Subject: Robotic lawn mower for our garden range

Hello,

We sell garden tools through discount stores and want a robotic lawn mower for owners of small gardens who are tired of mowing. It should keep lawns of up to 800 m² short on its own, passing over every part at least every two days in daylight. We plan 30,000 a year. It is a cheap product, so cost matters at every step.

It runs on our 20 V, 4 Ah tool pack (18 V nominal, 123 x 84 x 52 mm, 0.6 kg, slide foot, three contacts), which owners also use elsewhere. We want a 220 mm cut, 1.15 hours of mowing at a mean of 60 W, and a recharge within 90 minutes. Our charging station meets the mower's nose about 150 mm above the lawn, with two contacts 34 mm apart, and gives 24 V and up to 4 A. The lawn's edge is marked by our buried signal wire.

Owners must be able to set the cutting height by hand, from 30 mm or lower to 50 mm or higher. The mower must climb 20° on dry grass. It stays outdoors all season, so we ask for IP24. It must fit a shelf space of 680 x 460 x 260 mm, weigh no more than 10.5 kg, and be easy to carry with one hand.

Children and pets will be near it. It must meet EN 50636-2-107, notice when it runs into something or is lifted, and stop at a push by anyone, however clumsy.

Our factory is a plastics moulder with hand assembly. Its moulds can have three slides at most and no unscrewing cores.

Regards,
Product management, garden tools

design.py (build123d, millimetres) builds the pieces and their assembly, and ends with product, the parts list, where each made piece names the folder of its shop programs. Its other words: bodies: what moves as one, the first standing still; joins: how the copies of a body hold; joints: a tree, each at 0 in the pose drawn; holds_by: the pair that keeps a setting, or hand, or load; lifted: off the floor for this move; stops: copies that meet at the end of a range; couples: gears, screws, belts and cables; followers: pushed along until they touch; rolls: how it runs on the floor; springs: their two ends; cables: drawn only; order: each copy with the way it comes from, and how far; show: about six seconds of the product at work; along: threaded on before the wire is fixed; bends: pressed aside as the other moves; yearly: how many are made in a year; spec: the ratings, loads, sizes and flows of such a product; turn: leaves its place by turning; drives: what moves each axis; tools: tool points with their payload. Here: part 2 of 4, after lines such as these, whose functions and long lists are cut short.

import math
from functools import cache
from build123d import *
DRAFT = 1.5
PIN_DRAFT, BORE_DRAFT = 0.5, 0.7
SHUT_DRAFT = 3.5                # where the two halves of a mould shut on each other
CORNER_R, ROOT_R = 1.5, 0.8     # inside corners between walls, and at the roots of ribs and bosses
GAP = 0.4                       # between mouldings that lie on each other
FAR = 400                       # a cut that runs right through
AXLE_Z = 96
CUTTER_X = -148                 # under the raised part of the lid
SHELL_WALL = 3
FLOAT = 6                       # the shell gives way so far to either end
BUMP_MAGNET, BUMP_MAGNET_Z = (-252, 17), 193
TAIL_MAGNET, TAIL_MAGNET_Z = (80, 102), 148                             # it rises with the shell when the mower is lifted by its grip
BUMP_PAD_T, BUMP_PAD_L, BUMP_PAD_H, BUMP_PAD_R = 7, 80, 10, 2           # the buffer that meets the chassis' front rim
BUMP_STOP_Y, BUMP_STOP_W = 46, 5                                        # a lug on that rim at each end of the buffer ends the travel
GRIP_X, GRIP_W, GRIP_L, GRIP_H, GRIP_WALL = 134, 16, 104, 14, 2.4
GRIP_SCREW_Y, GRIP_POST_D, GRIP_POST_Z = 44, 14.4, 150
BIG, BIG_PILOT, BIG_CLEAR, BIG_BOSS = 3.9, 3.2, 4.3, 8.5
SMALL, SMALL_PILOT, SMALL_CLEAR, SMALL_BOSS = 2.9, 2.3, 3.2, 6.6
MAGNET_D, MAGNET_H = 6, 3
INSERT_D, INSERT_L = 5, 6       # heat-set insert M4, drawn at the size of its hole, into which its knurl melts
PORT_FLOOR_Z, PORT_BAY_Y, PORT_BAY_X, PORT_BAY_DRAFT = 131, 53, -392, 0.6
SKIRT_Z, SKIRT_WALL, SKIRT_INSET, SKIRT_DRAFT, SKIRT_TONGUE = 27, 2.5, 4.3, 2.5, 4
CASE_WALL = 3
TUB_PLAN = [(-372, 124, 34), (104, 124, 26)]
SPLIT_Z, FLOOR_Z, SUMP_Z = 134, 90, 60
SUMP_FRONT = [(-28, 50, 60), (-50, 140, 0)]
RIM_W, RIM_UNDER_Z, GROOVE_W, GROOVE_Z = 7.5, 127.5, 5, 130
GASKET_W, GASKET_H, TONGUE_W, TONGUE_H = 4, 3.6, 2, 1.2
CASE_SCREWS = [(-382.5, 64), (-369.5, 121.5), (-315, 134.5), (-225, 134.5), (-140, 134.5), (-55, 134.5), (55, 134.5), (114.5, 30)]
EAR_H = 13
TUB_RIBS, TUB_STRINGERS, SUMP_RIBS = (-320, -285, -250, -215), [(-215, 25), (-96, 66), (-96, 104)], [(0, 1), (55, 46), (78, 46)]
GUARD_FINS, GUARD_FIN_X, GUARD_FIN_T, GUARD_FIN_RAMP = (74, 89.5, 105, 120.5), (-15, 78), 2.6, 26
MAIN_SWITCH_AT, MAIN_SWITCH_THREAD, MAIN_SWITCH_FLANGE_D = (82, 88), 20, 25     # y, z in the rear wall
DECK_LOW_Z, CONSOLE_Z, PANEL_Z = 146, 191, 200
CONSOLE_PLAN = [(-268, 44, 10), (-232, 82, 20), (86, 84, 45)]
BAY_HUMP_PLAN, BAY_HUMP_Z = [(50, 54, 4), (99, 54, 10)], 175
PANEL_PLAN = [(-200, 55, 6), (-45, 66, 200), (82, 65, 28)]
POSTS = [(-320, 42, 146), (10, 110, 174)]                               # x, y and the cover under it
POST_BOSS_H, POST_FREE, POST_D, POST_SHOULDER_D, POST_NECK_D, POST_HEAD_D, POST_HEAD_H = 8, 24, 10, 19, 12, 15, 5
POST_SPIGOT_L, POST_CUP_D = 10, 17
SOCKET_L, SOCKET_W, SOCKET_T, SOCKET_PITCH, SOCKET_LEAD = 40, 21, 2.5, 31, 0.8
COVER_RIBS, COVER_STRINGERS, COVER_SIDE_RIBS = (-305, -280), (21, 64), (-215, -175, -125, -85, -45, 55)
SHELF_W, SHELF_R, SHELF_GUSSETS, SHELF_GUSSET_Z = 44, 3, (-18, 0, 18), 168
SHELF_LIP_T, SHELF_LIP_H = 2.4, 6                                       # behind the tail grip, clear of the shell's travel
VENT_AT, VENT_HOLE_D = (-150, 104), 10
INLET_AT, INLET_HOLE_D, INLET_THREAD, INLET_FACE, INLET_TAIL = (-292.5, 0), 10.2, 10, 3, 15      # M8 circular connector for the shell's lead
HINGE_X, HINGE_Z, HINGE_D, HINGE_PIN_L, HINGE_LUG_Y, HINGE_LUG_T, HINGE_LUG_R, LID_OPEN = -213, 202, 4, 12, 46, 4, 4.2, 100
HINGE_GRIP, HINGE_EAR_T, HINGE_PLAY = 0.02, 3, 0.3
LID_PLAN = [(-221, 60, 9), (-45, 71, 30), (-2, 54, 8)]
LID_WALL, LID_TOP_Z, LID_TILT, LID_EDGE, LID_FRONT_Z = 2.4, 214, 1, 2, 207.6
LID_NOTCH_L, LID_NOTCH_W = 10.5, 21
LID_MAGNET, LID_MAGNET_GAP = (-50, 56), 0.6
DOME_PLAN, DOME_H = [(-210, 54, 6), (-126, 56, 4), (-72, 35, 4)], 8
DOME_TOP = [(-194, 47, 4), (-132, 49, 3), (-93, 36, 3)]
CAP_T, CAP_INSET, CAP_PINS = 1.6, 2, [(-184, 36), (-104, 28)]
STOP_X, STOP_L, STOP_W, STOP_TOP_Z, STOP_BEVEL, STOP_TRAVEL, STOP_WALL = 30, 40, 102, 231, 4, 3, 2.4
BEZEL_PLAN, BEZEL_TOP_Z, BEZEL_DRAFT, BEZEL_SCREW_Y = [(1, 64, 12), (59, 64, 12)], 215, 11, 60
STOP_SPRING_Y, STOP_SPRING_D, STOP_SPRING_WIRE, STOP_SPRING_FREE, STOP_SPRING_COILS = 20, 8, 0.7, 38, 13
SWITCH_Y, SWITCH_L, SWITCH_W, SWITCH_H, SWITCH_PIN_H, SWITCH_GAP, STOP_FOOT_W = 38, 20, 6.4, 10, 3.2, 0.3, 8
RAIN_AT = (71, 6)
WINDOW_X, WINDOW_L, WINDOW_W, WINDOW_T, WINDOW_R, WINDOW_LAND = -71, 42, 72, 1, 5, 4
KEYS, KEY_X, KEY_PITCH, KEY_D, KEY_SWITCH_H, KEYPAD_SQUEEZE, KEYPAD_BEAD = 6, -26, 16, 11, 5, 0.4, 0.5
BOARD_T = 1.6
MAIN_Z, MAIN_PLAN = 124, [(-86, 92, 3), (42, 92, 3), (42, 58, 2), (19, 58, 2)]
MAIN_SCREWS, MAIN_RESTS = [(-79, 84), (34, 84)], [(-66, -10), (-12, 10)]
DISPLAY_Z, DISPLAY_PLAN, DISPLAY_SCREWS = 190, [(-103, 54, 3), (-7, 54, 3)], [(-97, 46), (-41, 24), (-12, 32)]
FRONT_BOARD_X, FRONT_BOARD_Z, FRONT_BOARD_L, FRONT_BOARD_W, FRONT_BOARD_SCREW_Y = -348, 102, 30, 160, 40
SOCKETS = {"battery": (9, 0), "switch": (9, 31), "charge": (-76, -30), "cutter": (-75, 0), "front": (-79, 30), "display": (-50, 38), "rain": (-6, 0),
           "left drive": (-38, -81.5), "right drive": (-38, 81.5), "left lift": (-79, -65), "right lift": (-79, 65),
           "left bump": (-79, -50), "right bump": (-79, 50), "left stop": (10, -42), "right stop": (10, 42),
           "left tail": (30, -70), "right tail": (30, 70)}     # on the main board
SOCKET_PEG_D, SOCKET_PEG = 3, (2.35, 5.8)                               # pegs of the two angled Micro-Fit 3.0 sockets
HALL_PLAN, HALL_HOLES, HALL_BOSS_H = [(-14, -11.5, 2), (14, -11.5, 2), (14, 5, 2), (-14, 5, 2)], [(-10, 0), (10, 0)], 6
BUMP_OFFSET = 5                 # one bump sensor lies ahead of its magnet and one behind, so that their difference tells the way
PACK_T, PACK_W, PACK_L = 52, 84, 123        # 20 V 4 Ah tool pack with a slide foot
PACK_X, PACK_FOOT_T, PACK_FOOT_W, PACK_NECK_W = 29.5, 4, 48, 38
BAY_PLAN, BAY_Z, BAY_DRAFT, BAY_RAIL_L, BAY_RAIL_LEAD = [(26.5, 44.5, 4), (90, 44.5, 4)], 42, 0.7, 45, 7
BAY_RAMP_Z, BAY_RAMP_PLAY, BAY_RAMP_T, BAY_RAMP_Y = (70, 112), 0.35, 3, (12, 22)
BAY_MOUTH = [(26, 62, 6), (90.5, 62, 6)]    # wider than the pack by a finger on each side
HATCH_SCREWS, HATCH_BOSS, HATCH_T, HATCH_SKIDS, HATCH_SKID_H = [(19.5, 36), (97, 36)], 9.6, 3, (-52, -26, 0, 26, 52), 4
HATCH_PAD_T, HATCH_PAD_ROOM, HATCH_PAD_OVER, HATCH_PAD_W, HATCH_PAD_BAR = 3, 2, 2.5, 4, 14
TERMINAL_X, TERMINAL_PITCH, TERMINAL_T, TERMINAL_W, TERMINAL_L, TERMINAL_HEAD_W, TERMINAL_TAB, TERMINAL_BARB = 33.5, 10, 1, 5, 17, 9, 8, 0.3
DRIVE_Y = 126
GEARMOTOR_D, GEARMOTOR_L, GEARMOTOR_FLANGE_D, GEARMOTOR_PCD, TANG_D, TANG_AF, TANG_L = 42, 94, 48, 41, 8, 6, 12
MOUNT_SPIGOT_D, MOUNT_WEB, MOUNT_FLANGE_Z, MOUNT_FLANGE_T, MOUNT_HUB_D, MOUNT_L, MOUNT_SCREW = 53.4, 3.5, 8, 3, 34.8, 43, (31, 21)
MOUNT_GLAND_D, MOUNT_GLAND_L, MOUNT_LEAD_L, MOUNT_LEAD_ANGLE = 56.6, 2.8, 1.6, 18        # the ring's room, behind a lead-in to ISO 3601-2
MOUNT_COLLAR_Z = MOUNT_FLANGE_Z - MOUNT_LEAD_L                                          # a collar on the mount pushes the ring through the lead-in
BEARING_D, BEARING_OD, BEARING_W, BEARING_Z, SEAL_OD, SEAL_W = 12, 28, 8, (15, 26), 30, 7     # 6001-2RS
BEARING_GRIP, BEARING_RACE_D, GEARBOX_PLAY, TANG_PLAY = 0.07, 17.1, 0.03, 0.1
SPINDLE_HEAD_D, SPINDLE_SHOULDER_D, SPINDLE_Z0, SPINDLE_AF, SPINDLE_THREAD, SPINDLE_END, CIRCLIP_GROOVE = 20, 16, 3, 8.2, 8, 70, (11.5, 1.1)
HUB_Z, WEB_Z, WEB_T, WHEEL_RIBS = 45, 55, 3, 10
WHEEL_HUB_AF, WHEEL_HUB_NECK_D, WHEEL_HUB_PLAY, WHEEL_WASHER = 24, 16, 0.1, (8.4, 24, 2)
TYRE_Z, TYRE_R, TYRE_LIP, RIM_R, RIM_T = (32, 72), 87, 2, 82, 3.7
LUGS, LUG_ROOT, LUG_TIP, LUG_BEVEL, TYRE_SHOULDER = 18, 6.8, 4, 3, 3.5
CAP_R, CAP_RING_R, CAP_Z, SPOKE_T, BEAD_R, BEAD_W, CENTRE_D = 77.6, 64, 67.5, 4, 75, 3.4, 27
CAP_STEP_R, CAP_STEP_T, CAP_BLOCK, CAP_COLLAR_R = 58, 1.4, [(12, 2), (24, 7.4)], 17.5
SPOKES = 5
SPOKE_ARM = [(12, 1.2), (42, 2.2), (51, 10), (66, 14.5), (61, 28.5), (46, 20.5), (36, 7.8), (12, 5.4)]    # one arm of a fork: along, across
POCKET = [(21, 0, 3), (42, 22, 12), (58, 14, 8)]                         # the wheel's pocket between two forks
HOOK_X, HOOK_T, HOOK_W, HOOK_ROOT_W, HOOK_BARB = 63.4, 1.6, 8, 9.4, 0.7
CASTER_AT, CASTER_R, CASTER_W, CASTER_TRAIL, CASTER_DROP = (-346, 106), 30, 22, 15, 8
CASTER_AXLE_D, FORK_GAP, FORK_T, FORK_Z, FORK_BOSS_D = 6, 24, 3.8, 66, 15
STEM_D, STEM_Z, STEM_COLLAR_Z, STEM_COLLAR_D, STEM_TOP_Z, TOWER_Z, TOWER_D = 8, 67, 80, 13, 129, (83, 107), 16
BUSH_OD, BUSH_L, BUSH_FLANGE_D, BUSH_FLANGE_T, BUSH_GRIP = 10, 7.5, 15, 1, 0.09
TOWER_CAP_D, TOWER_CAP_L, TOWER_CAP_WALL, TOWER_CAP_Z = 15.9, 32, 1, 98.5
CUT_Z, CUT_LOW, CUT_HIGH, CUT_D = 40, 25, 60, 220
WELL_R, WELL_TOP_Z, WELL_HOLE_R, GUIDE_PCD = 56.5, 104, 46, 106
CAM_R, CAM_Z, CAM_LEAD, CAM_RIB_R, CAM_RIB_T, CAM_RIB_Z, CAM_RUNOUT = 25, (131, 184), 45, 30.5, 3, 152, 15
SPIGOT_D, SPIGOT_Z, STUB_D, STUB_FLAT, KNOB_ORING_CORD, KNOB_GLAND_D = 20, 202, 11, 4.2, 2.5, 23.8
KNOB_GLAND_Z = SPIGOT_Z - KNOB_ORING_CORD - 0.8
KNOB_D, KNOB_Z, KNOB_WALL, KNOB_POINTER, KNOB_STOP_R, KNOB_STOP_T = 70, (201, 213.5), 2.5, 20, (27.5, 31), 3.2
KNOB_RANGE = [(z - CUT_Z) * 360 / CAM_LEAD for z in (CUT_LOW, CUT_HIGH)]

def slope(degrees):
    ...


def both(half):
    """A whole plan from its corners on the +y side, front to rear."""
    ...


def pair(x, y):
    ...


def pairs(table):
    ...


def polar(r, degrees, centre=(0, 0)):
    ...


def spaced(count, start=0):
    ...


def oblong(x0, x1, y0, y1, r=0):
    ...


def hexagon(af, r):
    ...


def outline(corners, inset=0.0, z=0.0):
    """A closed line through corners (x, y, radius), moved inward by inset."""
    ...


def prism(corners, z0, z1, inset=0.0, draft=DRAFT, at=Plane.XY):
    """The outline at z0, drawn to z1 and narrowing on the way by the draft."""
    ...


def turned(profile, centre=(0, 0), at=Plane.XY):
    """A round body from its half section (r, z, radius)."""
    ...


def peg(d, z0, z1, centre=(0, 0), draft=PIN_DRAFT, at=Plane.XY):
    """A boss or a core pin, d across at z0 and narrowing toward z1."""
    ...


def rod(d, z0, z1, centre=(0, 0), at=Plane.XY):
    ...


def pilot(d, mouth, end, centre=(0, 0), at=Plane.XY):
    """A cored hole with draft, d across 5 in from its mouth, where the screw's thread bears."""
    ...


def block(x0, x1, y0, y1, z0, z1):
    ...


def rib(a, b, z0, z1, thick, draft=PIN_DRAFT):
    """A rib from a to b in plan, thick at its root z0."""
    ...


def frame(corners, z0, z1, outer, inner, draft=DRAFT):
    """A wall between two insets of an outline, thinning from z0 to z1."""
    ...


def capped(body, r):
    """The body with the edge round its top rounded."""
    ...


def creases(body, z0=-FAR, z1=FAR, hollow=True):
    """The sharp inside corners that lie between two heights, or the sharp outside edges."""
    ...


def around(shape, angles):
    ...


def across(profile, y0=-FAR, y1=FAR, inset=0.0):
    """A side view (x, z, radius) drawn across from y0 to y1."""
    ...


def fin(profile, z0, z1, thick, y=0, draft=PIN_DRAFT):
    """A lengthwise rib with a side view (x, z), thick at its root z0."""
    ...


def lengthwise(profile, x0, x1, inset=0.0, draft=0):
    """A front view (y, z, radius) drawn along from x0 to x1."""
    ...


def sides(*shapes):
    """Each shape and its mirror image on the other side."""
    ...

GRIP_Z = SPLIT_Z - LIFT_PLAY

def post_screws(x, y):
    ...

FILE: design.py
def make_shell_post():
    """A rubber post: its head snaps through a socket on the chassis, and its coned spigot finds a cup in the shell."""
    r, neck, shoulder, head, top = POST_D / 2, POST_NECK_D / 2, POST_SHOULDER_D / 2, POST_HEAD_D / 2, POST_FREE + POST_SPIGOT_L
    with BuildPart() as post:
        with BuildSketch(Plane.XZ):
            Polygon((0, -SOCKET_T - POST_HEAD_H), (r, -SOCKET_T - POST_HEAD_H), (head, -SOCKET_T - 1), (head, -SOCKET_T), (neck, -SOCKET_T), (neck, 0), (shoulder, 0), (shoulder, 2), (r, 6),
                    (r, POST_FREE - 6), (shoulder, POST_FREE - 2), (shoulder, POST_FREE), (neck, POST_FREE), (neck, top - 5), (neck - 2.5, top), (0, top), align=None)
        revolve(axis=Axis.Z)
    return post.part


def make_post_socket():
    with BuildPart() as socket:
        with BuildSketch():
            SlotOverall(SOCKET_L, SOCKET_W)
        extrude(amount=SOCKET_T, taper=DRAFT)
        with Locations((0, 0, SOCKET_T)):
            CounterSinkHole(POST_NECK_D / 2, POST_NECK_D / 2 + SOCKET_LEAD, counter_sink_angle=90)
            with GridLocations(SOCKET_PITCH, 0, 2, 1):
                Hole(SMALL_CLEAR / 2)
    return socket.part


def make_tail_grip():
    """The bar under the hood that the fingers lift by. It lies under the cover's shelf and before its lip, and so carries the chassis, level or hanging."""
    plan, bottom = oblong(GRIP_X - GRIP_W / 2, GRIP_X + GRIP_W / 2, -GRIP_L / 2, GRIP_L / 2, GRIP_W / 2 - 1), GRIP_Z - GRIP_H
    reach, half, bore = GRIP_SCREW_Y - GRIP_POST_D / 2, GRIP_W / 2 - GRIP_WALL, GRIP_POST_D - 2 * GRIP_WALL
    with BuildPart() as grip:
        add(prism(plan, GRIP_Z, bottom))
        fillet(grip.faces().sort_by(Axis.Z)[0].edges(), 2.5)
        add([prism(oblong(GRIP_X - half, GRIP_X + half, reach * (k - 2) / 2 + 0.8, reach * (k - 1) / 2 - 0.8, 1.5), GRIP_Z, bottom + GRIP_WALL) for k in range(4)], mode=Mode.SUBTRACT)
        for at in pair(GRIP_X, GRIP_SCREW_Y):
            add(peg(GRIP_POST_D, GRIP_Z, GRIP_POST_Z, at, 1))
            add([peg(bore, bottom, GRIP_POST_Z - 3, at, 1), rod(BIG_CLEAR, GRIP_POST_Z - 3, GRIP_POST_Z, at)], mode=Mode.SUBTRACT)
        fillet(creases(grip.part, z1=GRIP_Z), ROOT_R)
    return grip.part


def make_bump_pad():
    """Microcellular polyurethane, squeezed to half its thickness at the end of the shell's travel."""
    with BuildPart() as pad:
        with BuildSketch():
            RectangleRounded(BUMP_PAD_H, BUMP_PAD_L, BUMP_PAD_R)
        extrude(amount=BUMP_PAD_T)
    return pad.part


# ================================================================ chassis
CUTTER_AT = (CUTTER_X, 0)
BAY_ROOF_Z = BAY_Z + PACK_L
DRIVE_PLANES = [Plane((0, DRIVE_Y * side, AXLE_Z), (1, 0, 0), (0, side, 0)) for side in (-1, 1)]
MOUNT_SCREWS = [(MOUNT_SCREW[0] * i, MOUNT_SCREW[1] * j) for i in (-1, 1) for j in (-1, 1)]
GUIDE_SCREWS = [polar(GUIDE_PCD / 2, a) for a in spaced(4, 45)]
MAIN_PILLARS = pairs(MAIN_SCREWS) + MAIN_RESTS
TERMINALS = [(TERMINAL_X, TERMINAL_PITCH * k) for k in (-1, 0, 1)]
MAIN_SWITCH_PLANE = Plane((TUB_PLAN[1][0] - (SPLIT_Z - MAIN_SWITCH_AT[1]) * slope(DRAFT), *MAIN_SWITCH_AT), (0, 1, 0), (1, 0, -slope(DRAFT)))


def floor_under(x):
    return FLOOR_Z if x < SUMP_FRONT[-1][0] else SUMP_Z


def tub_body(depth):
    """The tub with its step over the cutter, and what is drawn up into it from below: the cutter's well, the battery bay and the board's pillars."""
    step = prism(both([(-FAR, SUMP_FRONT[-1][1]), *SUMP_FRONT[::-1]]), FLOOR_Z + depth, SUMP_Z - 1, -depth, -DRAFT)
    well = peg(2 * (WELL_R + depth), FLOOR_Z - 1, WELL_TOP_Z - CASE_WALL + depth, CUTTER_AT, DRAFT)
    bay = prism(both(BAY_PLAN), BAY_Z, BAY_ROOF_Z + depth, -depth, BAY_DRAFT)
    pillars = [peg(10 + 2 * depth, floor_under(x) - 1, MAIN_Z - 12 + depth, (x, y), 1) for x, y in MAIN_PILLARS]
    body = prism(both(TUB_PLAN), SPLIT_Z, SUMP_Z + depth, depth).cut(step)
    body = body.fillet(CORNER_R + depth, creases(body))
    body = body.fillet(CORNER_R + CASE_WALL - depth, creases(body, z1=RIM_UNDER_Z, hollow=False))
    return body, [capped(hollow, CORNER_R) for hollow in (well, bay, *pillars)]


def bay_ramp(x, y, angle, gap):
    """A rib that leads the pack to its rails; it stands on a wall that lies gap from the pack's face at x, y."""
    (toe, knee), top = BAY_RAMP_Z, BAY_ROOF_Z + 1
    side = [(BAY_RAMP_PLAY, top), (BAY_RAMP_PLAY + (top - knee) * slope(PIN_DRAFT), knee), (gap + 0.5, toe), (gap + 0.5, top)]
    return Pos(x, y) * fin(side, top, toe, BAY_RAMP_T).rotate(Axis.Z, angle)


def make_chassis_tub():
    plan, slot = both(TUB_PLAN), TERMINAL_T / 2 - 0.02
    (outside, hollows), (room, humps) = tub_body(0), tub_body(CASE_WALL)
    (bay_front, bay_y, _), (bay_rear, _, _), rail_end, (x0, x1) = *BAY_PLAN, BAY_ROOF_Z - BAY_RAIL_L, GUARD_FIN_X
    ramps = [bay_ramp(PACK_X, BAY_RAMP_Y[0], 180, PACK_X - bay_front), bay_ramp(PACK_X + PACK_T, BAY_RAMP_Y[1], 0, bay_rear - PACK_X - PACK_T),
             bay_ramp((bay_front + bay_rear) / 2, PACK_W / 2, 90, bay_y - PACK_W / 2)]
    sump_top = SUMP_Z + CASE_WALL
    guard = [(x0, sump_top), (x0 + GUARD_FIN_RAMP, SKIRT_Z, 8), (x1 - GUARD_FIN_RAMP, SKIRT_Z, 8), (x1, sump_top)]
    room = room.cut(*humps)
    room = room.fillet(CORNER_R, creases(room, z1=RIM_UNDER_Z, hollow=False))
    rail = [(bay_front - 1, PACK_FOOT_W / 2 + 3.4), (bay_front - 1, PACK_FOOT_W / 2 + 0.4), (PACK_X + PACK_FOOT_T + 0.1, PACK_FOOT_W / 2 + 0.4),
            (PACK_X + PACK_FOOT_T + 0.1, PACK_NECK_W / 2 + 0.4), (PACK_X + PACK_FOOT_T + 3.1, PACK_NECK_W / 2 + 0.4), (PACK_X + PACK_FOOT_T + 3.1, PACK_FOOT_W / 2 + 3.4)]
    bump_stop = PORT_BAY_X + SHELL_WALL + (SPLIT_Z - PORT_FLOOR_Z + SHELL_WALL) * slope(PORT_BAY_DRAFT) + FLOAT
    with BuildPart() as tub:
        add(outside)
        add(Solid.make_loft([outline(plan, -RIM_W, SPLIT_Z), outline(plan, -RIM_W + 0.2, RIM_UNDER_Z + 0.3), outline(plan, 1, RIM_UNDER_Z - 0.3)], True))
        add(prism(both(BAY_MOUTH), SUMP_Z, BAY_Z, -CASE_WALL - 0.2, BAY_DRAFT))
        fillet(creases(tub.part), CORNER_R)
        add([peg(BIG_BOSS, SPLIT_Z, SPLIT_Z - EAR_H, at) for at in pairs(CASE_SCREWS)])
        add(sides(prism(oblong(bump_stop, TUB_PLAN[0][0] - GROOVE_W, BUMP_STOP_Y - BUMP_STOP_W / 2, BUMP_STOP_Y + BUMP_STOP_W / 2), SPLIT_Z, RIM_UNDER_Z + 0.5)))
        # seats for the two wheel drives
        for plane in DRIVE_PLANES:
            add([peg(MOUNT_SPIGOT_D + 7.8, -5, MOUNT_FLANGE_Z, at=plane), *(peg(BIG_BOSS, -5, MOUNT_FLANGE_Z, at, at=plane) for at in MOUNT_SCREWS)])
        outer_roots = creases(tub.part, SUMP_Z, RIM_UNDER_Z - 1).filter_by(lambda edge: abs(edge.center().Y) > TUB_PLAN[0][1] - CASE_WALL)
        fillet(outer_roots.filter_by(lambda edge: edge.length > MOUNT_SPIGOT_D), ROOT_R)
        add(sides(prism(oblong(-16, 16, RIM_UNDER_Z - 1.8, RIM_UNDER_Z + 0.5), DRIVE_Y + 10, TUB_PLAN[0][1], 0, 1, Plane.XZ)), mode=Mode.SUBTRACT)
        # the battery bay stands above the rim; then the room, and the hollows of bay, cutter well and board pillars
        add(humps[1].cut(block(-FAR, FAR, -FAR, FAR, 0, SUMP_Z + 1)))
        add([peg(HATCH_BOSS, sump_top, BAY_Z, at) for at in pairs(HATCH_SCREWS)])
        add([room, *hollows, capped(prism(both(BAY_MOUTH), BAY_Z, SUMP_Z, 0, BAY_DRAFT), CORNER_R)], mode=Mode.SUBTRACT)
        add(sides(prism(rail, BAY_ROOF_Z, rail_end, 0, PIN_DRAFT), prism(rail, rail_end, rail_end - BAY_RAIL_LEAD, BAY_RAIL_L * slope(PIN_DRAFT), 6.5), *ramps))
        # fins beside the bay keep a hand from the blades and let the grass through
        add(sides(*(fin(guard, sump_top, SKIRT_Z - 1, GUARD_FIN_T, y) for y in GUARD_FINS)))
        fillet(creases(tub.part, SUMP_Z, SUMP_Z).filter_by(lambda edge: abs(edge.center().Y) > GUARD_FINS[0] - GUARD_FIN_T), ROOT_R)
        guide_screws = [(CUTTER_X + x, y) for x, y in GUIDE_SCREWS]
        add([peg(BIG_BOSS, WELL_TOP_Z - 1, FLOOR_Z, at) for at in guide_screws])
        add([peg(SMALL_BOSS, MAIN_Z - 10, MAIN_Z, at) for at in MAIN_PILLARS])
        add([peg(SMALL_BOSS, FLOOR_Z + 1, FRONT_BOARD_Z, at) for at in pair(FRONT_BOARD_X, FRONT_BOARD_SCREW_Y)])
        # caster towers, braced to the floor, and ribs across the front
        for at in pair(*CASTER_AT):
            add([peg(TOWER_D + 0.4, FLOOR_Z + 1, TOWER_Z[1], at), peg(TOWER_D + 0.2, FLOOR_Z + 1, TOWER_Z[0], at)])
            add([rib(at, polar(24, a * math.copysign(1, at[1]), at), FLOOR_Z + 1, TOWER_CAP_Z - 1, 2.2) for a in (0, -45)])
        add([rib((x, -121), (x, 121), FLOOR_Z + 2, FLOOR_Z + 11, 2.2) for x in TUB_RIBS])
        add([rib((TUB_RIBS[0], y), (x, y), FLOOR_Z + 2, FLOOR_Z + 11, 2.2) for x, y in pairs(TUB_STRINGERS)])
        add([rib((x, y), (x, math.copysign(120.5, y)), SUMP_Z + 2, SUMP_Z + 11, 2.2) for x, y in pairs(SUMP_RIBS)])
        # holes
        add(frame(plan, SPLIT_Z, GROOVE_Z, -GROOVE_W, 0), mode=Mode.SUBTRACT)
        add(rod(2 * WELL_HOLE_R, FLOOR_Z, WELL_TOP_Z, CUTTER_AT), mode=Mode.SUBTRACT)
        for end, way in zip(TOWER_Z, (1, -1)):
            for at in pair(*CASTER_AT):
                add([rod(BUSH_OD - BUSH_GRIP, end, end + way * (BUSH_L - 0.5), at), peg(BUSH_OD - 0.6, end, FLOOR_Z + CASE_WALL / 2, at, 1)], mode=Mode.SUBTRACT)
        add([pilot(BIG_PILOT, SPLIT_Z, SPLIT_Z - EAR_H + 2, at) for at in pairs(CASE_SCREWS)], mode=Mode.SUBTRACT)
        add([pilot(BIG_PILOT, WELL_TOP_Z, FLOOR_Z + 2.5, at) for at in guide_screws], mode=Mode.SUBTRACT)
        add([hole for at in pairs(HATCH_SCREWS) for hole in (rod(INSERT_D, BAY_Z, BAY_Z + INSERT_L + 0.5, at), peg(INSERT_D - 0.4, BAY_Z, SUMP_Z, at))], mode=Mode.SUBTRACT)
        add(rod(MAIN_SWITCH_THREAD + 0.4, TUB_PLAN[1][0] - 2 * CASE_WALL, FAR, MAIN_SWITCH_AT, Plane.YZ), mode=Mode.SUBTRACT)
        add([pilot(SMALL_PILOT, MAIN_Z, MAIN_Z - 9, at) for at in MAIN_PILLARS], mode=Mode.SUBTRACT)
        add([pilot(SMALL_PILOT, FRONT_BOARD_Z, FLOOR_Z + CASE_WALL, at) for at in pair(FRONT_BOARD_X, FRONT_BOARD_SCREW_Y)], mode=Mode.SUBTRACT)
        add([block(x - TERMINAL_W / 2, x + TERMINAL_W / 2, y - slot, y + slot, BAY_ROOF_Z, BAY_ROOF_Z + CASE_WALL) for x, y in TERMINALS], mode=Mode.SUBTRACT)
        for plane in DRIVE_PLANES:
            add([drive_bore(plane), *(pilot(BIG_PILOT, MOUNT_FLANGE_Z, -3, at, plane) for at in MOUNT_SCREWS)], mode=Mode.SUBTRACT)
    return tub.part


def drive_bore(plane):
    """The mount's pilot, the O-ring's gland, and its lead-in with both edges rounded."""
    r, gland, floor = MOUNT_SPIGOT_D / 2 + 0.1, MOUNT_GLAND_D / 2, MOUNT_COLLAR_Z - MOUNT_GLAND_L
    mouth = gland + MOUNT_LEAD_L * slope(MOUNT_LEAD_ANGLE)
    return turned([(0, -8), (r, -8), (r + 0.15, floor), (gland, floor), (gland, MOUNT_COLLAR_Z, 1), (mouth, MOUNT_FLANGE_Z, 0.2), (mouth + 0.3, MOUNT_FLANGE_Z),
                   (mouth + 0.3, MOUNT_FLANGE_Z + 1), (0, MOUNT_FLANGE_Z + 1)], at=plane)


def make_rim_gasket():
    middle = -GROOVE_W / 2
    with BuildPart() as gasket:
        with BuildSketch():
            make_face(outline(both(TUB_PLAN), middle - GASKET_W / 2).edges())
            make_face(outline(both(TUB_PLAN), middle + GASKET_W / 2).edges(), mode=Mode.SUBTRACT)
        extrude(amount=GASKET_H)
    return gasket.part


def hall_places():
    """Where the Hall boards hang under the cover, parts downward: over the two caster stems and under the shell's four magnets."""
    lift = [Pos(x, y, DECK_LOW_Z - CASE_WALL - HALL_BOSS_H) * Rot(0, 0, -135 if y > 0 else -45) * Rot(180, 0, 0) for x, y in pair(*CASTER_AT)]
    bump = [Pos(x + math.copysign(BUMP_OFFSET, y), y, CONSOLE_Z - CASE_WALL - HALL_BOSS_H) * Rot(0, 0, -90) * Rot(180, 0, 0) for x, y in pair(*BUMP_MAGNET)]
    tail = [Pos(x, y, DECK_LOW_Z - CASE_WALL - HALL_BOSS_H) * Rot(0, 0, 90) * Rot(180, 0, 0) for x, y in pair(*TAIL_MAGNET)]
    return lift + bump + tail


def hall_screws():
    return [place * Pos(*at) for place in hall_places() for at in HALL_HOLES]


def key_places():
    return [(KEY_X, KEY_PITCH * (k - (KEYS - 1) / 2)) for k in range(KEYS)]


def window_plan():
    return oblong(WINDOW_X - WINDOW_L / 2, WINDOW_X + WINDOW_L / 2, -WINDOW_W / 2, WINDOW_W / 2, WINDOW_R)


def cover_body(depth):
    x, y, top = POSTS[1]
    pedestal = oblong(x - SOCKET_L / 2 - 3, x + SOCKET_L / 2 + 3, -y - 10, y + 10, 8)
    even = CORNER_R + CASE_WALL - depth         # keeps the wall even; the other tops carry parts up to their edge
    body = capped(prism(both(TUB_PLAN), SPLIT_Z, DECK_LOW_Z - depth, depth), CORNER_R)
    body = body.fuse(*(capped(prism(plan, z - depth, z0, depth, -DRAFT), r) for plan, z, z0, r in (
        (both(CONSOLE_PLAN), CONSOLE_Z, SPLIT_Z + 4, even), (pedestal, top, SPLIT_Z + 4, CORNER_R), (both(BAY_HUMP_PLAN), BAY_HUMP_Z, SPLIT_Z + 4, even),
        (both(PANEL_PLAN), PANEL_Z, CONSOLE_Z - 6, CORNER_R))))
    return body.fillet(CORNER_R, creases(body))


HINGE_MID_Y = HINGE_LUG_Y + HINGE_LUG_T / 2


def hinge_pin_hole(d):
    return rod(d, -FAR, FAR, (HINGE_X, HINGE_Z), Plane.XZ)

def make_chassis_cover():
    plan, under = both(TUB_PLAN), PANEL_Z - CASE_WALL
    outside, room = cover_body(0), cover_body(CASE_WALL)
    (inner, outer), foot, top, panel = KNOB_STOP_R, CONSOLE_Z - 1, HINGE_Z + HINGE_LUG_R, PANEL_PLAN[0][0]
    sector = [CUTTER_AT, *(polar(KNOB_D, a, CUTTER_AT) for a in (KNOB_POINTER - KNOB_RANGE[0], 180, KNOB_POINTER - KNOB_RANGE[1]))]
    knob_stop = turned([(inner, PANEL_Z), (outer, PANEL_Z), (outer - 0.1, PANEL_Z + 6), (inner + 0.1, PANEL_Z + 6)], CUTTER_AT)
    knob_stop = knob_stop.intersect(prism(sector, PANEL_Z, PANEL_Z + 7, KNOB_STOP_T / 2 - 0.1, PIN_DRAFT)).solids()[0]
    lug = across([(HINGE_X - HINGE_LUG_R, foot), (HINGE_X - HINGE_LUG_R + 0.3, top, 3.8), (HINGE_X + HINGE_LUG_R - 0.3, top, 3.8), (panel + 1.5, PANEL_Z - 0.5), (panel + 1.5, foot)])
    lug = lug.intersect(rib((HINGE_X - 12, HINGE_MID_Y), (panel + 4, HINGE_MID_Y), foot - 1, top + 1, HINGE_LUG_T + 0.28)).solids()[0]
    hump, hook, tip = BAY_HUMP_PLAN[1][0], GRIP_X + GRIP_W / 2 + FLOAT + GAP, SPLIT_Z - SHELF_LIP_H
    shelf = hook + SHELF_LIP_T
    shelf_lip = [(hook - 2, SPLIT_Z + 1), (hook - 2, SPLIT_Z), (hook, SPLIT_Z, ROOT_R), (hook + 0.1, tip), (shelf - 0.1, tip), (shelf, SPLIT_Z), (shelf - 1, SPLIT_Z + 1)]
    gusset = [(hump - 2, SPLIT_Z + 1), (hump - 2, SHELF_GUSSET_Z), (hump + 2, SHELF_GUSSET_Z), (shelf - 2, SPLIT_Z + CASE_WALL + 2), (shelf - 1.5, SPLIT_Z + 1)]
    with BuildPart() as cover:
        add(outside)
        add(prism(plan, SPLIT_Z, SPLIT_Z + CASE_WALL, -RIM_W))
        fillet(creases(cover.part), CORNER_R)
        add([peg(BIG_BOSS + 0.5, SPLIT_Z, SPLIT_Z + CASE_WALL, at, DRAFT) for at in pairs(CASE_SCREWS)])
        # the shelf that the tail grip lifts, and the lip by which the mower hangs on it
        add(prism(oblong(hump, shelf, -SHELF_W / 2, SHELF_W / 2, SHELF_R), SPLIT_Z, SPLIT_Z + CASE_WALL))
        add(fin(shelf_lip, SPLIT_Z + 1, tip, SHELF_W - 2 * SHELF_R))
        add([fin(gusset, SPLIT_Z + 1, SHELF_GUSSET_Z + 1, 2.4, y) for y in SHELF_GUSSETS])
        add(room, mode=Mode.SUBTRACT)
        add(frame(plan, SPLIT_Z, SPLIT_Z - TONGUE_H, -(GROOVE_W + TONGUE_W) / 2, -(GROOVE_W - TONGUE_W) / 2, 5))
        # ribs under the front deck and beside the console
        deck_ribs = [((x, -122), (x, 122)) for x in COVER_RIBS] + [((x, 83.5 * side), (x, 122 * side)) for x in COVER_SIDE_RIBS for side in (-1, 1)]
        deck_ribs += [((TUB_PLAN[0][0] + 2, y * side), (COVER_RIBS[1], y * side)) for y in COVER_STRINGERS for side in (-1, 1)]
        add([rib(a, b, DECK_LOW_Z - 1, SPLIT_Z + 1, 2) for a, b in deck_ribs])
        # bearing of the height cam, the arc whose ends stop the knob, and the scale
        add([peg(KNOB_GLAND_D + 5, PANEL_Z - 1, SPIGOT_Z, CUTTER_AT), peg(SPIGOT_D + 6.4, under + 1, CAM_Z[1] + 0.3, CUTTER_AT)])
        add(knob_stop)
        for cut in range(CUT_LOW, CUT_HIGH + 1, 5):
            a = KNOB_POINTER - (cut - CUT_Z) * 360 / CAM_LEAD
            add(rib(polar(KNOB_D / 2 + 2, a, CUTTER_AT), polar(KNOB_D / 2 + 9, a, CUTTER_AT), PANEL_Z, PANEL_Z - 0.4, 1.4, 10), mode=Mode.SUBTRACT)
        # hinge lugs, whose fronts stop the open lid; seats of the lid's magnets; cradles and pegs under the stop button
        add(sides(lug))
        add([peg(MAGNET_D + 4, under + 1, under - 2, at) for at in pair(*LID_MAGNET)])
        add([rod(MAGNET_D + 0.1, PANEL_Z - MAGNET_H, PANEL_Z, at) for at in pair(*LID_MAGNET)], mode=Mode.SUBTRACT)
        for x, y in pair(STOP_X, SWITCH_Y):
            case = oblong(x - SWITCH_L / 2, x + SWITCH_L / 2, y - SWITCH_W / 2, y + SWITCH_W / 2)
            add(frame(case, PANEL_Z, PANEL_Z + 3, -1.8, -0.1, 0))
        add([peg(4.4, PANEL_Z, PANEL_Z + 8, at, 2) for at in pair(STOP_X, STOP_SPRING_Y)])
        # bosses, each with its pilot hole
        bosses = [(at, floor - 1, floor + POST_BOSS_H, floor - 0.5) for x, y, floor in pairs(POSTS) for at in post_screws(x, y)]
        bosses += [(at, under + 1, DISPLAY_Z, under) for at in pairs(DISPLAY_SCREWS)]
        bosses += [((p.X, p.Y), p.Z + HALL_BOSS_H + 1, p.Z, p.Z + HALL_BOSS_H + 1) for p in (screw.position for screw in hall_screws())]
        add([peg(SMALL_BOSS, root, tip, at) for at, root, tip, _ in bosses])
        add([pilot(SMALL_PILOT, tip, end, at) for at, _, tip, end in bosses], mode=Mode.SUBTRACT)
        add([peg(SMALL_BOSS, under + 1, PANEL_Z - 11, at) for at in pair(STOP_X, BEZEL_SCREW_Y)])
        add([pilot(SMALL_PILOT, PANEL_Z, PANEL_Z - 9, at) for at in pair(STOP_X, BEZEL_SCREW_Y)], mode=Mode.SUBTRACT)
        # openings
        add([peg(SPIGOT_D + 0.6, CAM_Z[1], KNOB_GLAND_Z, CUTTER_AT, BORE_DRAFT), rod(KNOB_GLAND_D, KNOB_GLAND_Z, SPIGOT_Z, CUTTER_AT)], mode=Mode.SUBTRACT)
        add(peg(SPIGOT_D + 0.6 + 2 * CORNER_R, CAM_Z[1], CAM_Z[1] + 2, CUTTER_AT, 45), mode=Mode.SUBTRACT)
        add([prism(window_plan(), PANEL_Z - WINDOW_T, PANEL_Z, -0.2, -3), prism(window_plan(), under, PANEL_Z, WINDOW_LAND, -3)], mode=Mode.SUBTRACT)
        add([peg(KEY_D + 0.6, under, PANEL_Z, at, -DRAFT) for at in key_places()], mode=Mode.SUBTRACT)
        add([rod(3.2, under, PANEL_Z, at) for at in (*pair(*RAIN_AT), *pair(STOP_X, SWITCH_Y))], mode=Mode.SUBTRACT)
        add([rod(d, DECK_LOW_Z - CASE_WALL, DECK_LOW_Z, at) for d, at in ((INLET_HOLE_D, INLET_AT), (VENT_HOLE_D, VENT_AT))], mode=Mode.SUBTRACT)
        add([rod(BIG_CLEAR, SPLIT_Z, SPLIT_Z + CASE_WALL, at) for at in pairs(CASE_SCREWS)], mode=Mode.SUBTRACT)
        add(hinge_pin_hole(HINGE_D - HINGE_GRIP), mode=Mode.SUBTRACT)
    return cover.part


def make_battery_hatch():
    top, mouth = BAY_Z - HATCH_PAD_ROOM, both(BAY_MOUTH)
    bottom, x0, x1 = top - HATCH_T, BAY_MOUTH[0][0] - 4, BAY_MOUTH[1][0] + 4
    skid = [(x0, bottom + 0.2), (x0 + 3 * HATCH_SKID_H, bottom - HATCH_SKID_H, 10), (x1 - 3 * HATCH_SKID_H, bottom - HATCH_SKID_H, 10), (x1, bottom + 0.2)]
    with BuildPart() as hatch:
        add(prism(mouth, top, bottom, -CASE_WALL - 2.4, 3))
        add(frame(mouth, top, BAY_Z, -CASE_WALL - 2.4, -CASE_WALL - 0.4, 3))
        add([fin(skid, bottom + 1, bottom - HATCH_SKID_H - 1, 2.2, y, DRAFT) for y in HATCH_SKIDS])
        for at in pairs(HATCH_SCREWS):
            add([peg(BIG_BOSS + 2, top, bottom, at, 3), peg(7.6, top, BAY_Z, at, 3)])
            add(rod(4.5, bottom, BAY_Z, at), mode=Mode.SUBTRACT)
    return hatch.part


def hatch_pad_windows():
    (x0, y, _), (x1, _, _), inset = *BAY_MOUTH, HATCH_PAD_W - HATCH_PAD_OVER
    return [oblong(x0 + inset, x1 - inset, side * HATCH_PAD_BAR / 2, side * (y - inset), 4.5) for side in (-1, 1)]


def make_hatch_pad():
    """Its rim seals the bay's mouth, and its bar keeps the pack up on its terminals."""
    with BuildPart() as pad:
        with BuildSketch():
            make_face(outline(both(BAY_MOUTH), -HATCH_PAD_OVER).edges())
            for window in hatch_pad_windows():
                make_face(outline(window).edges(), mode=Mode.SUBTRACT)
        extrude(amount=HATCH_PAD_T)
    return pad.part


def terminal_outline():
    """A blade with two barbs that catch under the bay's roof, a shoulder, and a tab to which its lead is soldered."""
    edge, catch = TERMINAL_W / 2, -CASE_WALL - 0.1
    half = [(-TERMINAL_L, edge, 1.5), (catch - 2.5, edge, 0), (catch, edge + TERMINAL_BARB, 0), (catch, edge, 0), (0, edge, 0), (0, TERMINAL_HEAD_W / 2, 0.5), (3, TERMINAL_HEAD_W / 2, 0.5), (3, 2.4, 0.5), (3 + TERMINAL_TAB, 2.4, 1)]
    return both(half)


def make_battery_terminal():
    with BuildPart() as terminal:
        with BuildSketch():
            make_face(outline(terminal_outline()).edges())
        extrude(amount=TERMINAL_T)
    return terminal.part


# ================================================================ console
def lid_plane(depth=0.0):
    """The lid's top, which rises a little toward the rear."""
    return Plane((-110, 0, LID_TOP_Z - depth), (1, 0, slope(LID_TILT)), (-slope(LID_TILT), 0, 1))


def lid_body(depth, inside=False):
    """The rim is bevelled outside; inside, its corner and the dome's are rounded."""
    plan, top = both(LID_PLAN), lid_plane(depth)
    shift = Pos(110, 0)
    tilted = lambda corners, inset, z: top * (shift * outline(corners, inset, z))
    edge = [tilted(plan, depth + 0.5, 0)] if inside else [tilted(plan, depth + 0.5, -LID_EDGE), tilted(plan, depth + 0.5 + LID_EDGE, 0)]
    rim = Solid.make_loft([outline(plan, depth, PANEL_Z - 3 * depth), *edge], True)
    dome = Solid.make_loft([tilted(both(DOME_PLAN), depth * 0.4 - 0.5, -0.5), tilted(both(DOME_TOP), depth * 0.4, DOME_H)], True)
    return capped(rim, CORNER_R).fuse(capped(dome, ROOT_R)) if inside else rim.fuse(dome)


def cap_place():
    return lid_plane().location * Pos(110, 0, DOME_H)


def lid_front_notches():
    """The front wall is cut back to swing under the hinge, and the corners to let the pins in."""
    wall = lengthwise([(-54, PANEL_Z - 3), (54, PANEL_Z - 3), (53, LID_FRONT_Z), (-53, LID_FRONT_Z)], LID_PLAN[0][0] - 2, HINGE_X - 1)
    top = HINGE_Z + HINGE_D / 2 + 0.6
    return [wall, across([(LID_PLAN[0][0] - 2, PANEL_Z - 3), (HINGE_X + 4, PANEL_Z - 3), (HINGE_X + 3, top), (LID_PLAN[0][0] - 2, top)], -70, 70)]


def lid_finger_notch():
    """A fingertip goes in here, and under the roof."""
    return prism(oblong(LID_PLAN[-1][0] - LID_NOTCH_L, LID_NOTCH_L, -LID_NOTCH_W / 2, LID_NOTCH_W / 2, 6), PANEL_Z, LID_TOP_Z + DOME_H, 0, -SHUT_DRAFT)


def make_console_lid():
    outside, room = lid_body(0), lid_body(LID_WALL, inside=True)
    low, reach, face = HINGE_Z - 4.2, (HINGE_LUG_T + HINGE_EAR_T) / 2 + HINGE_PLAY, PANEL_Z + LID_MAGNET_GAP
    side = across([(HINGE_X - 5, LID_TOP_Z + DOME_H), (HINGE_X - 4, low, 3), (HINGE_X + 4, low, 3), (HINGE_X + 22, LID_TOP_Z + DOME_H)])
    ears = [rib((HINGE_X - 12, y), (HINGE_X + 24, y), LID_TOP_Z + DOME_H, low - 1, HINGE_EAR_T + 0.28) for y in (HINGE_MID_Y - reach, HINGE_MID_Y + reach)]
    ears = [ear.intersect(side).solids()[0].intersect(lid_body(LID_WALL / 2)).solids()[0] for ear in ears]
    with BuildPart() as lid:
        add(outside)
        add([room, *lid_front_notches(), lid_finger_notch()], mode=Mode.SUBTRACT)
        add(sides(*ears))
        add(hinge_pin_hole(HINGE_D + 0.2), mode=Mode.SUBTRACT)
        add([rod(3.3, LID_TOP_Z + 2, LID_TOP_Z + 12, at) for at in pairs(CAP_PINS)], mode=Mode.SUBTRACT)
        for at in pair(*LID_MAGNET):
            add(peg(MAGNET_D + 3.2, face, LID_TOP_Z, at, -PIN_DRAFT))
            add([rod(MAGNET_D + 0.1, face, face + MAGNET_H, at), peg(MAGNET_D - 1, face, LID_TOP_Z - 1.4, at)], mode=Mode.SUBTRACT)
    return lid.part


def make_lid_cap():
    with BuildPart() as cap:
        add(prism(both(DOME_TOP), 0, CAP_T, CAP_INSET - 1, 25))
        add([peg(2.8, 0, -2, (x + 0.15, y), 3) for x, y in pairs(CAP_PINS)])
    return cap.part


def stop_plan():
    return oblong(STOP_X - STOP_L / 2, STOP_X + STOP_L / 2, -STOP_W / 2, STOP_W / 2, 5)


STOP_FLANGE_Z = BEZEL_TOP_Z - 2 * STOP_WALL


def stop_body(depth):
    """The button's cap, bevelled all round and more deeply along its front and its ends."""
    plan, top = stop_plan(), STOP_TOP_Z - depth
    body = Solid.make_loft([outline(plan, depth, PANEL_Z if depth else STOP_FLANGE_Z), outline(plan, depth + 0.4, top - STOP_BEVEL + depth / 2), outline(plan, depth / 2 + STOP_BEVEL, top)], True)
    x, y, low = STOP_X - STOP_L / 2 + depth, STOP_W / 2 - depth, top - 9 + depth / 2
    front = Solid.make_loft([outline(oblong(x - 4, x, -30 - depth, 30 + depth), 0, low), outline(oblong(x - 4, x + 9, -34 - depth, 34 + depth), 0, top + 1)], True)
    end = Solid.make_loft([outline(oblong(STOP_X - 10 - depth, STOP_X + 10 + depth, y, y + 4), 0, low), outline(oblong(STOP_X - 12 - depth, STOP_X + 12 + depth, y - 8, y + 4), 0, top + 1)], True)
    return body.cut(front, *sides(end))


def make_stop_button():
    """It floats in the bezel, and lands only on two feet in line with the switches: however it rocks, a switch has opened by then."""
    outside, room, roof = stop_body(0), stop_body(STOP_WALL), STOP_TOP_Z - STOP_WALL
    with BuildPart() as button:
        add(outside)
        add(prism(oblong(STOP_X - STOP_L / 2 - 2.4, STOP_X + STOP_L / 2 + 2.4, -STOP_W / 2 + 6, STOP_W / 2 - 6, 2), STOP_FLANGE_Z, STOP_FLANGE_Z + STOP_WALL))
        add(sides(prism(oblong(STOP_X - STOP_FOOT_W / 2, STOP_X + STOP_FOOT_W / 2, STOP_W / 2 - STOP_WALL - 1, STOP_W / 2), STOP_FLANGE_Z, PANEL_Z + STOP_TRAVEL, 0, 1)))
        add(room, mode=Mode.SUBTRACT)
        add([peg(4.4, roof + 1, roof - 8, at, 2) for at in pair(STOP_X, STOP_SPRING_Y)])
        add([peg(4.4, roof + 1, PANEL_Z + SWITCH_H + SWITCH_PIN_H + SWITCH_GAP, at, 1) for at in pair(STOP_X, SWITCH_Y)])
    return button.part


def bezel_body(depth):
    body = prism(both(BEZEL_PLAN), PANEL_Z, BEZEL_TOP_Z - depth, depth, BEZEL_DRAFT)
    r = 3.4 + depth * 0.8
    notch = prism(oblong(STOP_X - r, STOP_X + r, BEZEL_SCREW_Y - r, BEZEL_SCREW_Y + 20, r - 0.1), PANEL_Z + STOP_WALL - depth, BEZEL_TOP_Z + 1, 0, -DRAFT)
    return body.cut(*sides(notch))


def make_stop_bezel():
    outside, room = bezel_body(0), bezel_body(STOP_WALL)
    with BuildPart() as bezel:
        add(outside)
        chamfer(bezel.faces().sort_by(Axis.Z)[-1].edges(), 0.8)
        add(room, mode=Mode.SUBTRACT)
        add(prism(stop_plan(), BEZEL_TOP_Z - STOP_WALL - 0.1, BEZEL_TOP_Z + 1, -0.2, -1), mode=Mode.SUBTRACT)
        add([rod(SMALL_CLEAR, PANEL_Z, PANEL_Z + STOP_WALL, at) for at in pair(STOP_X, BEZEL_SCREW_Y)], mode=Mode.SUBTRACT)
    return bezel.part


STOP_SPRING_L = STOP_TOP_Z - STOP_WALL - PANEL_Z


def make_stop_spring():
    with BuildPart() as spring:
        with BuildSketch():
            Circle(STOP_SPRING_D / 2)
            Circle(STOP_SPRING_D / 2 - STOP_SPRING_WIRE, mode=Mode.SUBTRACT)
        extrude(amount=STOP_SPRING_L)
    return spring.part


def make_display_window():
    with BuildPart() as window:
        with BuildSketch():
            RectangleRounded(WINDOW_L, WINDOW_W, WINDOW_R)
        extrude(amount=WINDOW_T)
    return window.part


def keypad_plan():
    half = KEY_PITCH * KEYS / 2 + 1
    return oblong(KEY_X - 9, KEY_X + 9, -half, half, 3)


def make_keypad():
    """A silicone mat with a sealing bead, pinched between panel and board; each key's pip stands just over a tactile switch."""
    under = PANEL_Z - CASE_WALL
    with BuildPart() as keypad:
        add(prism(keypad_plan(), under, DISPLAY_Z - KEYPAD_SQUEEZE, 0, 1))
        add(prism(keypad_plan(), DISPLAY_Z - KEYPAD_SQUEEZE, under - 1, 1.8, 1), mode=Mode.SUBTRACT)
        add(frame(keypad_plan(), under, under + KEYPAD_BEAD, 0.2, 1.8, 20))
        for at in key_places():
            add([peg(KEY_D, under, PANEL_Z + 1.5, at, 2), peg(4, under - 1, DISPLAY_Z + KEY_SWITCH_H + 0.4, at, 5)])
    return keypad.part


# ================================================================ circuit boards, bare
def board(corners, holes, pegs=()):
    with BuildPart() as bare:
        with BuildSketch():
            make_face(outline(corners).edges())
            for at in (*holes, *pegs):
                with Locations(at):
                    Circle((SOCKET_PEG_D if at in pegs else SMALL_CLEAR) / 2, mode=Mode.SUBTRACT)
        extrude(amount=BOARD_T)
    return bare.part


FRONT_BOARD_PLAN = oblong(-FRONT_BOARD_L / 2, FRONT_BOARD_L / 2, -FRONT_BOARD_W / 2, FRONT_BOARD_W / 2, 3)


def make_main_board():
    x, y = SOCKETS["right drive"]
    return board(both(MAIN_PLAN), pairs(MAIN_SCREWS), pairs([(x + SOCKET_PEG[0] * side, y + SOCKET_PEG[1]) for side in (-1, 1)]))


def make_display_board():
    return board(both(DISPLAY_PLAN), pairs(DISPLAY_SCREWS))


def make_front_board():
    return board(FRONT_BOARD_PLAN, pair(0, FRONT_BOARD_SCREW_Y))


def make_hall_board():
    return board(HALL_PLAN, HALL_HOLES)


# ================================================================ wheel drive
GEARMOTOR_SCREWS = [polar(GEARMOTOR_PCD / 2, a) for a in spaced(4, 45)]
CIRCLIP_Z = BEARING_Z[1] + BEARING_W
NUT_Z = WEB_Z + WEB_T
WHEEL_HUB_END = NUT_Z - 0.3                 # short of the web's face: the lock nut, at 5 N m, clamps the web on the hub with 13 MPa
SPINDLE_SHOULDER_Z = WHEEL_HUB_END - 0.3    # short of the hub's end, so that the washer never lands on the spindle
SPINDLE_RELIEF, SPINDLE_UNDERCUT_D = (6.2, 2.5), 11.6


def make_drive_mount():
    spigot, hub, seat, top = MOUNT_SPIGOT_D / 2, MOUNT_HUB_D / 2, (BEARING_OD - BEARING_GRIP) / 2, MOUNT_FLANGE_Z + MOUNT_FLANGE_T
    x, y = MOUNT_SCREW[0] + 6, MOUNT_SCREW[1] + 10
    shoulder, seal, gearbox = (BEARING_Z[0] + BEARING_W, BEARING_Z[1]), SEAL_OD / 2, (BEARING_OD + GEARBOX_PLAY) / 2
    with BuildPart() as mount:
        add(prism(oblong(-x, x, -y + 0.5, y - 0.5, 9), MOUNT_FLANGE_Z, top))
        add(turned([(0, 0), (spigot - 0.7, 0), (spigot - 0.1, 0.6), (spigot, MOUNT_COLLAR_Z - MOUNT_GLAND_L), (spigot, MOUNT_COLLAR_Z), (0, MOUNT_COLLAR_Z)]))
        add(peg(MOUNT_GLAND_D - 0.3, MOUNT_FLANGE_Z, MOUNT_COLLAR_Z, draft=DRAFT))
        add(peg(MOUNT_SPIGOT_D - 5.6, top, MOUNT_WEB, draft=1), mode=Mode.SUBTRACT)
        add(peg(MOUNT_HUB_D, MOUNT_WEB, MOUNT_L, draft=BORE_DRAFT))
        add([prism(oblong(hub - 2, spigot - 1.5, -1.1, 1.1), MOUNT_WEB, MOUNT_L - 16, 0, PIN_DRAFT).rotate(Axis.Z, a) for a in spaced(4)])
        # bore: pilot of the gearbox, two bearing seats on either side of a shoulder, seat of the seal
        add(turned([(0, 0), (gearbox + 0.4, 0), (gearbox, 0.4), (gearbox, BEARING_Z[0] + 0.5), (seat, BEARING_Z[0] + 1), (seat, shoulder[0]), (seat - 1.5, shoulder[0]), (seat - 1.5, shoulder[1]),
                    (seat, shoulder[1]), (seat, CIRCLIP_Z - 1), (seat + 0.3, MOUNT_L - SEAL_W), (seal - 0.05, MOUNT_L - SEAL_W), (seal + 0.06, MOUNT_L - 1.5), (seal + 0.3, MOUNT_L), (0, MOUNT_L)]), mode=Mode.SUBTRACT)
        add([rod(3.4, 0, MOUNT_WEB, at) for at in GEARMOTOR_SCREWS], mode=Mode.SUBTRACT)
        add([rod(BIG_CLEAR, MOUNT_FLANGE_Z, top, at) for at in MOUNT_SCREWS], mode=Mode.SUBTRACT)
    return mount.part


def spindle_profile():
    """Half section (r, z), from the forked head to the M8 end."""
    head, r, m, groove = SPINDLE_HEAD_D / 2, BEARING_D / 2, SPINDLE_THREAD / 2, CIRCLIP_GROOVE[0] / 2
    undercut, relief, relief_end = SPINDLE_UNDERCUT_D / 2, SPINDLE_RELIEF[0] / 2, SPINDLE_SHOULDER_Z + SPINDLE_RELIEF[1]
    return [(head - 0.5, SPINDLE_Z0), (head, SPINDLE_Z0 + 0.5), (head, BEARING_Z[0] - 1), (SPINDLE_SHOULDER_D / 2, BEARING_Z[0] - 0.5), (SPINDLE_SHOULDER_D / 2, BEARING_Z[0]),
            (undercut, BEARING_Z[0]), (undercut, BEARING_Z[0] + CIRCLIP_GROOVE[1]), (r, BEARING_Z[0] + CIRCLIP_GROOVE[1]), (r, CIRCLIP_Z), (groove, CIRCLIP_Z),
            (groove, CIRCLIP_Z + CIRCLIP_GROOVE[1]), (r, CIRCLIP_Z + CIRCLIP_GROOVE[1]), (r, SPINDLE_SHOULDER_Z - 0.6), (r - 0.6, SPINDLE_SHOULDER_Z),
            (relief, SPINDLE_SHOULDER_Z), (relief, relief_end), (m, relief_end), (m, SPINDLE_END - 0.8), (m - 0.8, SPINDLE_END)]


def make_wheel_spindle():
    with BuildPart() as spindle:
        with BuildSketch(Plane.XZ):
            Polygon((0, SPINDLE_Z0), *spindle_profile(), (0, SPINDLE_END), align=None)
        revolve(axis=Axis.Z)
        # the slot that takes the gearbox's tang, and the two flats that drive the wheel's hub
        with BuildSketch(Plane.XY.offset(SPINDLE_Z0)):
            Rectangle(2 * SPINDLE_HEAD_D, TANG_AF + TANG_PLAY)
        extrude(amount=TANG_L + 0.5 - SPINDLE_Z0, mode=Mode.SUBTRACT)
        with BuildSketch(Plane.XY.offset(HUB_Z)):
            with GridLocations(0, SPINDLE_AF + 4, 1, 2):
                Rectangle(2 * BEARING_D, 4)
        extrude(amount=NUT_Z - HUB_Z, mode=Mode.SUBTRACT)
    return spindle.part


TYRE_MID = sum(TYRE_Z) / 2
RIM_Z0, RIM_Z1 = TYRE_Z[0] + TYRE_LIP, TYRE_Z[1] - TYRE_LIP
WHEEL_HUB_PLAN = hexagon(WHEEL_HUB_AF, 1.5)
HOOK_ANGLES, HOOK_CATCH_Z = spaced(SPOKES, 180 / SPOKES), WEB_Z - 0.1


def rim_outside():
    return [(RIM_R - 0.4, RIM_Z0), (RIM_R, WEB_Z), (RIM_R - 0.3, RIM_Z1)]


def wheel_hub_bore(z0, z1):
    flat = (SPINDLE_AF + WHEEL_HUB_PLAY) / 2
    return rod(BEARING_D + WHEEL_HUB_PLAY, z0, z1).intersect(block(-BEARING_D, BEARING_D, -flat, flat, z0, z1)).solids()[0]


def make_wheel_hub():
    """It takes the torque from the spindle's flats, and gives it to the wheel through a hexagon."""
    with BuildPart() as hub:
        add(prism(WHEEL_HUB_PLAN, HUB_Z, WEB_Z, 0, 0))
        add(rod(WHEEL_HUB_NECK_D, WEB_Z, WHEEL_HUB_END))
        add(wheel_hub_bore(HUB_Z, WHEEL_HUB_END), mode=Mode.SUBTRACT)
    return hub.part


def make_wheel():
    inner, pocket = RIM_R - RIM_T, WHEEL_HUB_PLAN
    with BuildPart() as wheel:
        with BuildSketch(Plane.XZ):
            Polygon((0, WEB_Z), (inner - 0.3, WEB_Z), (inner, RIM_Z0), *rim_outside(), (inner, RIM_Z1), (inner - 0.3, NUT_Z), (0, NUT_Z), align=None)
        revolve(axis=Axis.Z)
        add(prism(pocket, WEB_Z, HUB_Z, -WEB_T - 0.4, PIN_DRAFT))
        fillet(creases(wheel.part), CORNER_R)
        add(around(rib((WHEEL_HUB_AF / 2, 0), (inner + 1, 0), WEB_Z, HUB_Z + 1, 2.2), spaced(WHEEL_RIBS, 180 / WHEEL_RIBS)))
        add(around(frame(both(POCKET), NUT_Z, CAP_Z - 0.3, -2.4, 0, 1), HOOK_ANGLES))
        fillet(creases(wheel.part), ROOT_R)
        add([prism(pocket, WEB_Z, HUB_Z, -0.01, -PIN_DRAFT), prism(pocket, HUB_Z, HUB_Z + 0.8, -0.7, 45)], mode=Mode.SUBTRACT)
        add(rod(WHEEL_HUB_NECK_D + WHEEL_HUB_PLAY, WEB_Z, NUT_Z), mode=Mode.SUBTRACT)
        add(around(prism(oblong(HOOK_X - 0.1, HOOK_X + HOOK_T + 2, -HOOK_W / 2 - 0.2, HOOK_W / 2 + 0.2), WEB_Z, NUT_Z, 0, -1), HOOK_ANGLES), mode=Mode.SUBTRACT)
    return wheel.part


def make_tyre():
    lip, wall, (z0, z1) = RIM_R - RIM_T + 1.5, TYRE_R - TYRE_SHOULDER, TYRE_Z
    tip = math.sqrt(AXLE_Z ** 2 - (LUG_TIP / 2) ** 2)
    plan = [(wall - 0.7, -LUG_ROOT / 2), (tip, -LUG_TIP / 2, 0.8), (tip, LUG_TIP / 2, 0.8), (wall - 0.7, LUG_ROOT / 2)]
    side = across([(wall - 1, z0), (TYRE_R, z0), (tip + 0.5, z0 + LUG_BEVEL), (tip + 0.5, z1 - LUG_BEVEL), (TYRE_R, z1), (wall - 1, z1)])
    with BuildPart() as tyre:
        with BuildSketch(Plane.XZ):
            Polygon((lip, z0), (wall, z0), (TYRE_R - 1.6, z0 + 1.2), (TYRE_R - 0.5, z0 + TYRE_SHOULDER), (TYRE_R, TYRE_MID), (TYRE_R - 0.5, z1 - TYRE_SHOULDER), (TYRE_R - 1.6, z1 - 1.2), (wall, z1),
                    (lip, z1), (lip, RIM_Z1), *rim_outside()[::-1], (lip, RIM_Z0), align=None)
        revolve(axis=Axis.Z)
        # two rows of bevelled lugs, half a pitch apart, which run down over the shoulders
        for end, start in ((z1, 0), (z0, 180 / LUGS)):
            add(around(prism(plan, TYRE_MID, end, 0, 1).intersect(side).solids()[0], spaced(LUGS, start)))
    return tyre.part


def hook_windows():
    return around(prism(oblong(HOOK_X - 4, HOOK_X + 0.25, -HOOK_W / 2 - 0.6, HOOK_W / 2 + 0.6), HOOK_CATCH_Z, CAP_Z + SPOKE_T, 0, -PIN_DRAFT), HOOK_ANGLES)

def make_wheel_cover():
    top, catch, nut_room = CAP_Z + SPOKE_T, HOOK_CATCH_Z, SPINDLE_END + 0.5
    arms = sides(prism(SPOKE_ARM, CAP_Z, top - 0.3, 0, 8))
    boss = prism(both(CAP_BLOCK), CAP_Z, top - 0.9, 0, 8).cut(rib((CAP_BLOCK[0][0], 0), (CAP_BLOCK[1][0] - 3, 0), top, top - 2, 2, 8))
    hook = prism([(HOOK_X + 0.2, CAP_Z + 0.5), (HOOK_X + HOOK_T + 0.3, CAP_Z + 0.5), (HOOK_X + HOOK_T, catch - 3), (HOOK_X + 0.3, catch - 3), (HOOK_X - HOOK_BARB, catch - 0.6), (HOOK_X - HOOK_BARB, catch), (HOOK_X, catch)],
                 -HOOK_W, HOOK_W, 0, 0, Plane.XZ)
    hook = hook.intersect(prism(oblong(HOOK_X - 3, HOOK_X + 5, -HOOK_ROOT_W / 2, HOOK_ROOT_W / 2), CAP_Z + 1, catch - 4, 0, SHUT_DRAFT)).solids()[0]
    with BuildPart() as cover:
        with BuildSketch(Plane.XZ):
            with BuildLine():
                Polyline((BEAD_R - BEAD_W / 2, top - 1), (BEAD_R - BEAD_W / 2 - 1.4, top - 1), (BEAD_R - BEAD_W / 2 - 2, top - 0.1), (CAP_RING_R + 2, top - 0.9), (CAP_RING_R, top - 2),
                         (CAP_RING_R, CAP_Z + CAP_STEP_T), (CAP_STEP_R + 0.3, CAP_Z + CAP_STEP_T), (CAP_STEP_R, CAP_Z),
                         (CAP_R - 2.4, CAP_Z), (CAP_R - 2.2, NUT_Z), (CAP_R - 1.2, NUT_Z), (CAP_R - 0.2, NUT_Z + 1), (CAP_R, CAP_Z), (CAP_R - 0.1, top - 1), (BEAD_R + BEAD_W / 2, top - 1))
                ThreePointArc((BEAD_R + BEAD_W / 2, top - 1), (BEAD_R, top + 0.4), (BEAD_R - BEAD_W / 2, top - 1))
            make_face()
        revolve(axis=Axis.Z)
        fillet(creases(cover.part, CAP_Z, CAP_Z), CORNER_R)
        add([arm for shape in arms for arm in around(shape, spaced(SPOKES))])
        add(around(rib((SPOKE_ARM[0][0], 0), (CAP_COLLAR_R, 0), CAP_Z, top - 0.3, 6, 8), spaced(SPOKES)))
        add(around(boss, HOOK_ANGLES))
        add(hook_windows(), mode=Mode.SUBTRACT)
        add(turned([(0, CAP_Z), (CENTRE_D / 2 + 0.5, CAP_Z), (CENTRE_D / 2, nut_room + 1.6), (CENTRE_D / 2 - 1, nut_room + 2.4), (0, nut_room + 2.4)]))
        add(peg(CENTRE_D - 5, CAP_Z, nut_room, draft=5), mode=Mode.SUBTRACT)
        add(around(hook, HOOK_ANGLES))
    return cover.part


# ================================================================ casters
AXLE_HALF = FORK_GAP / 2 + FORK_T - 0.3
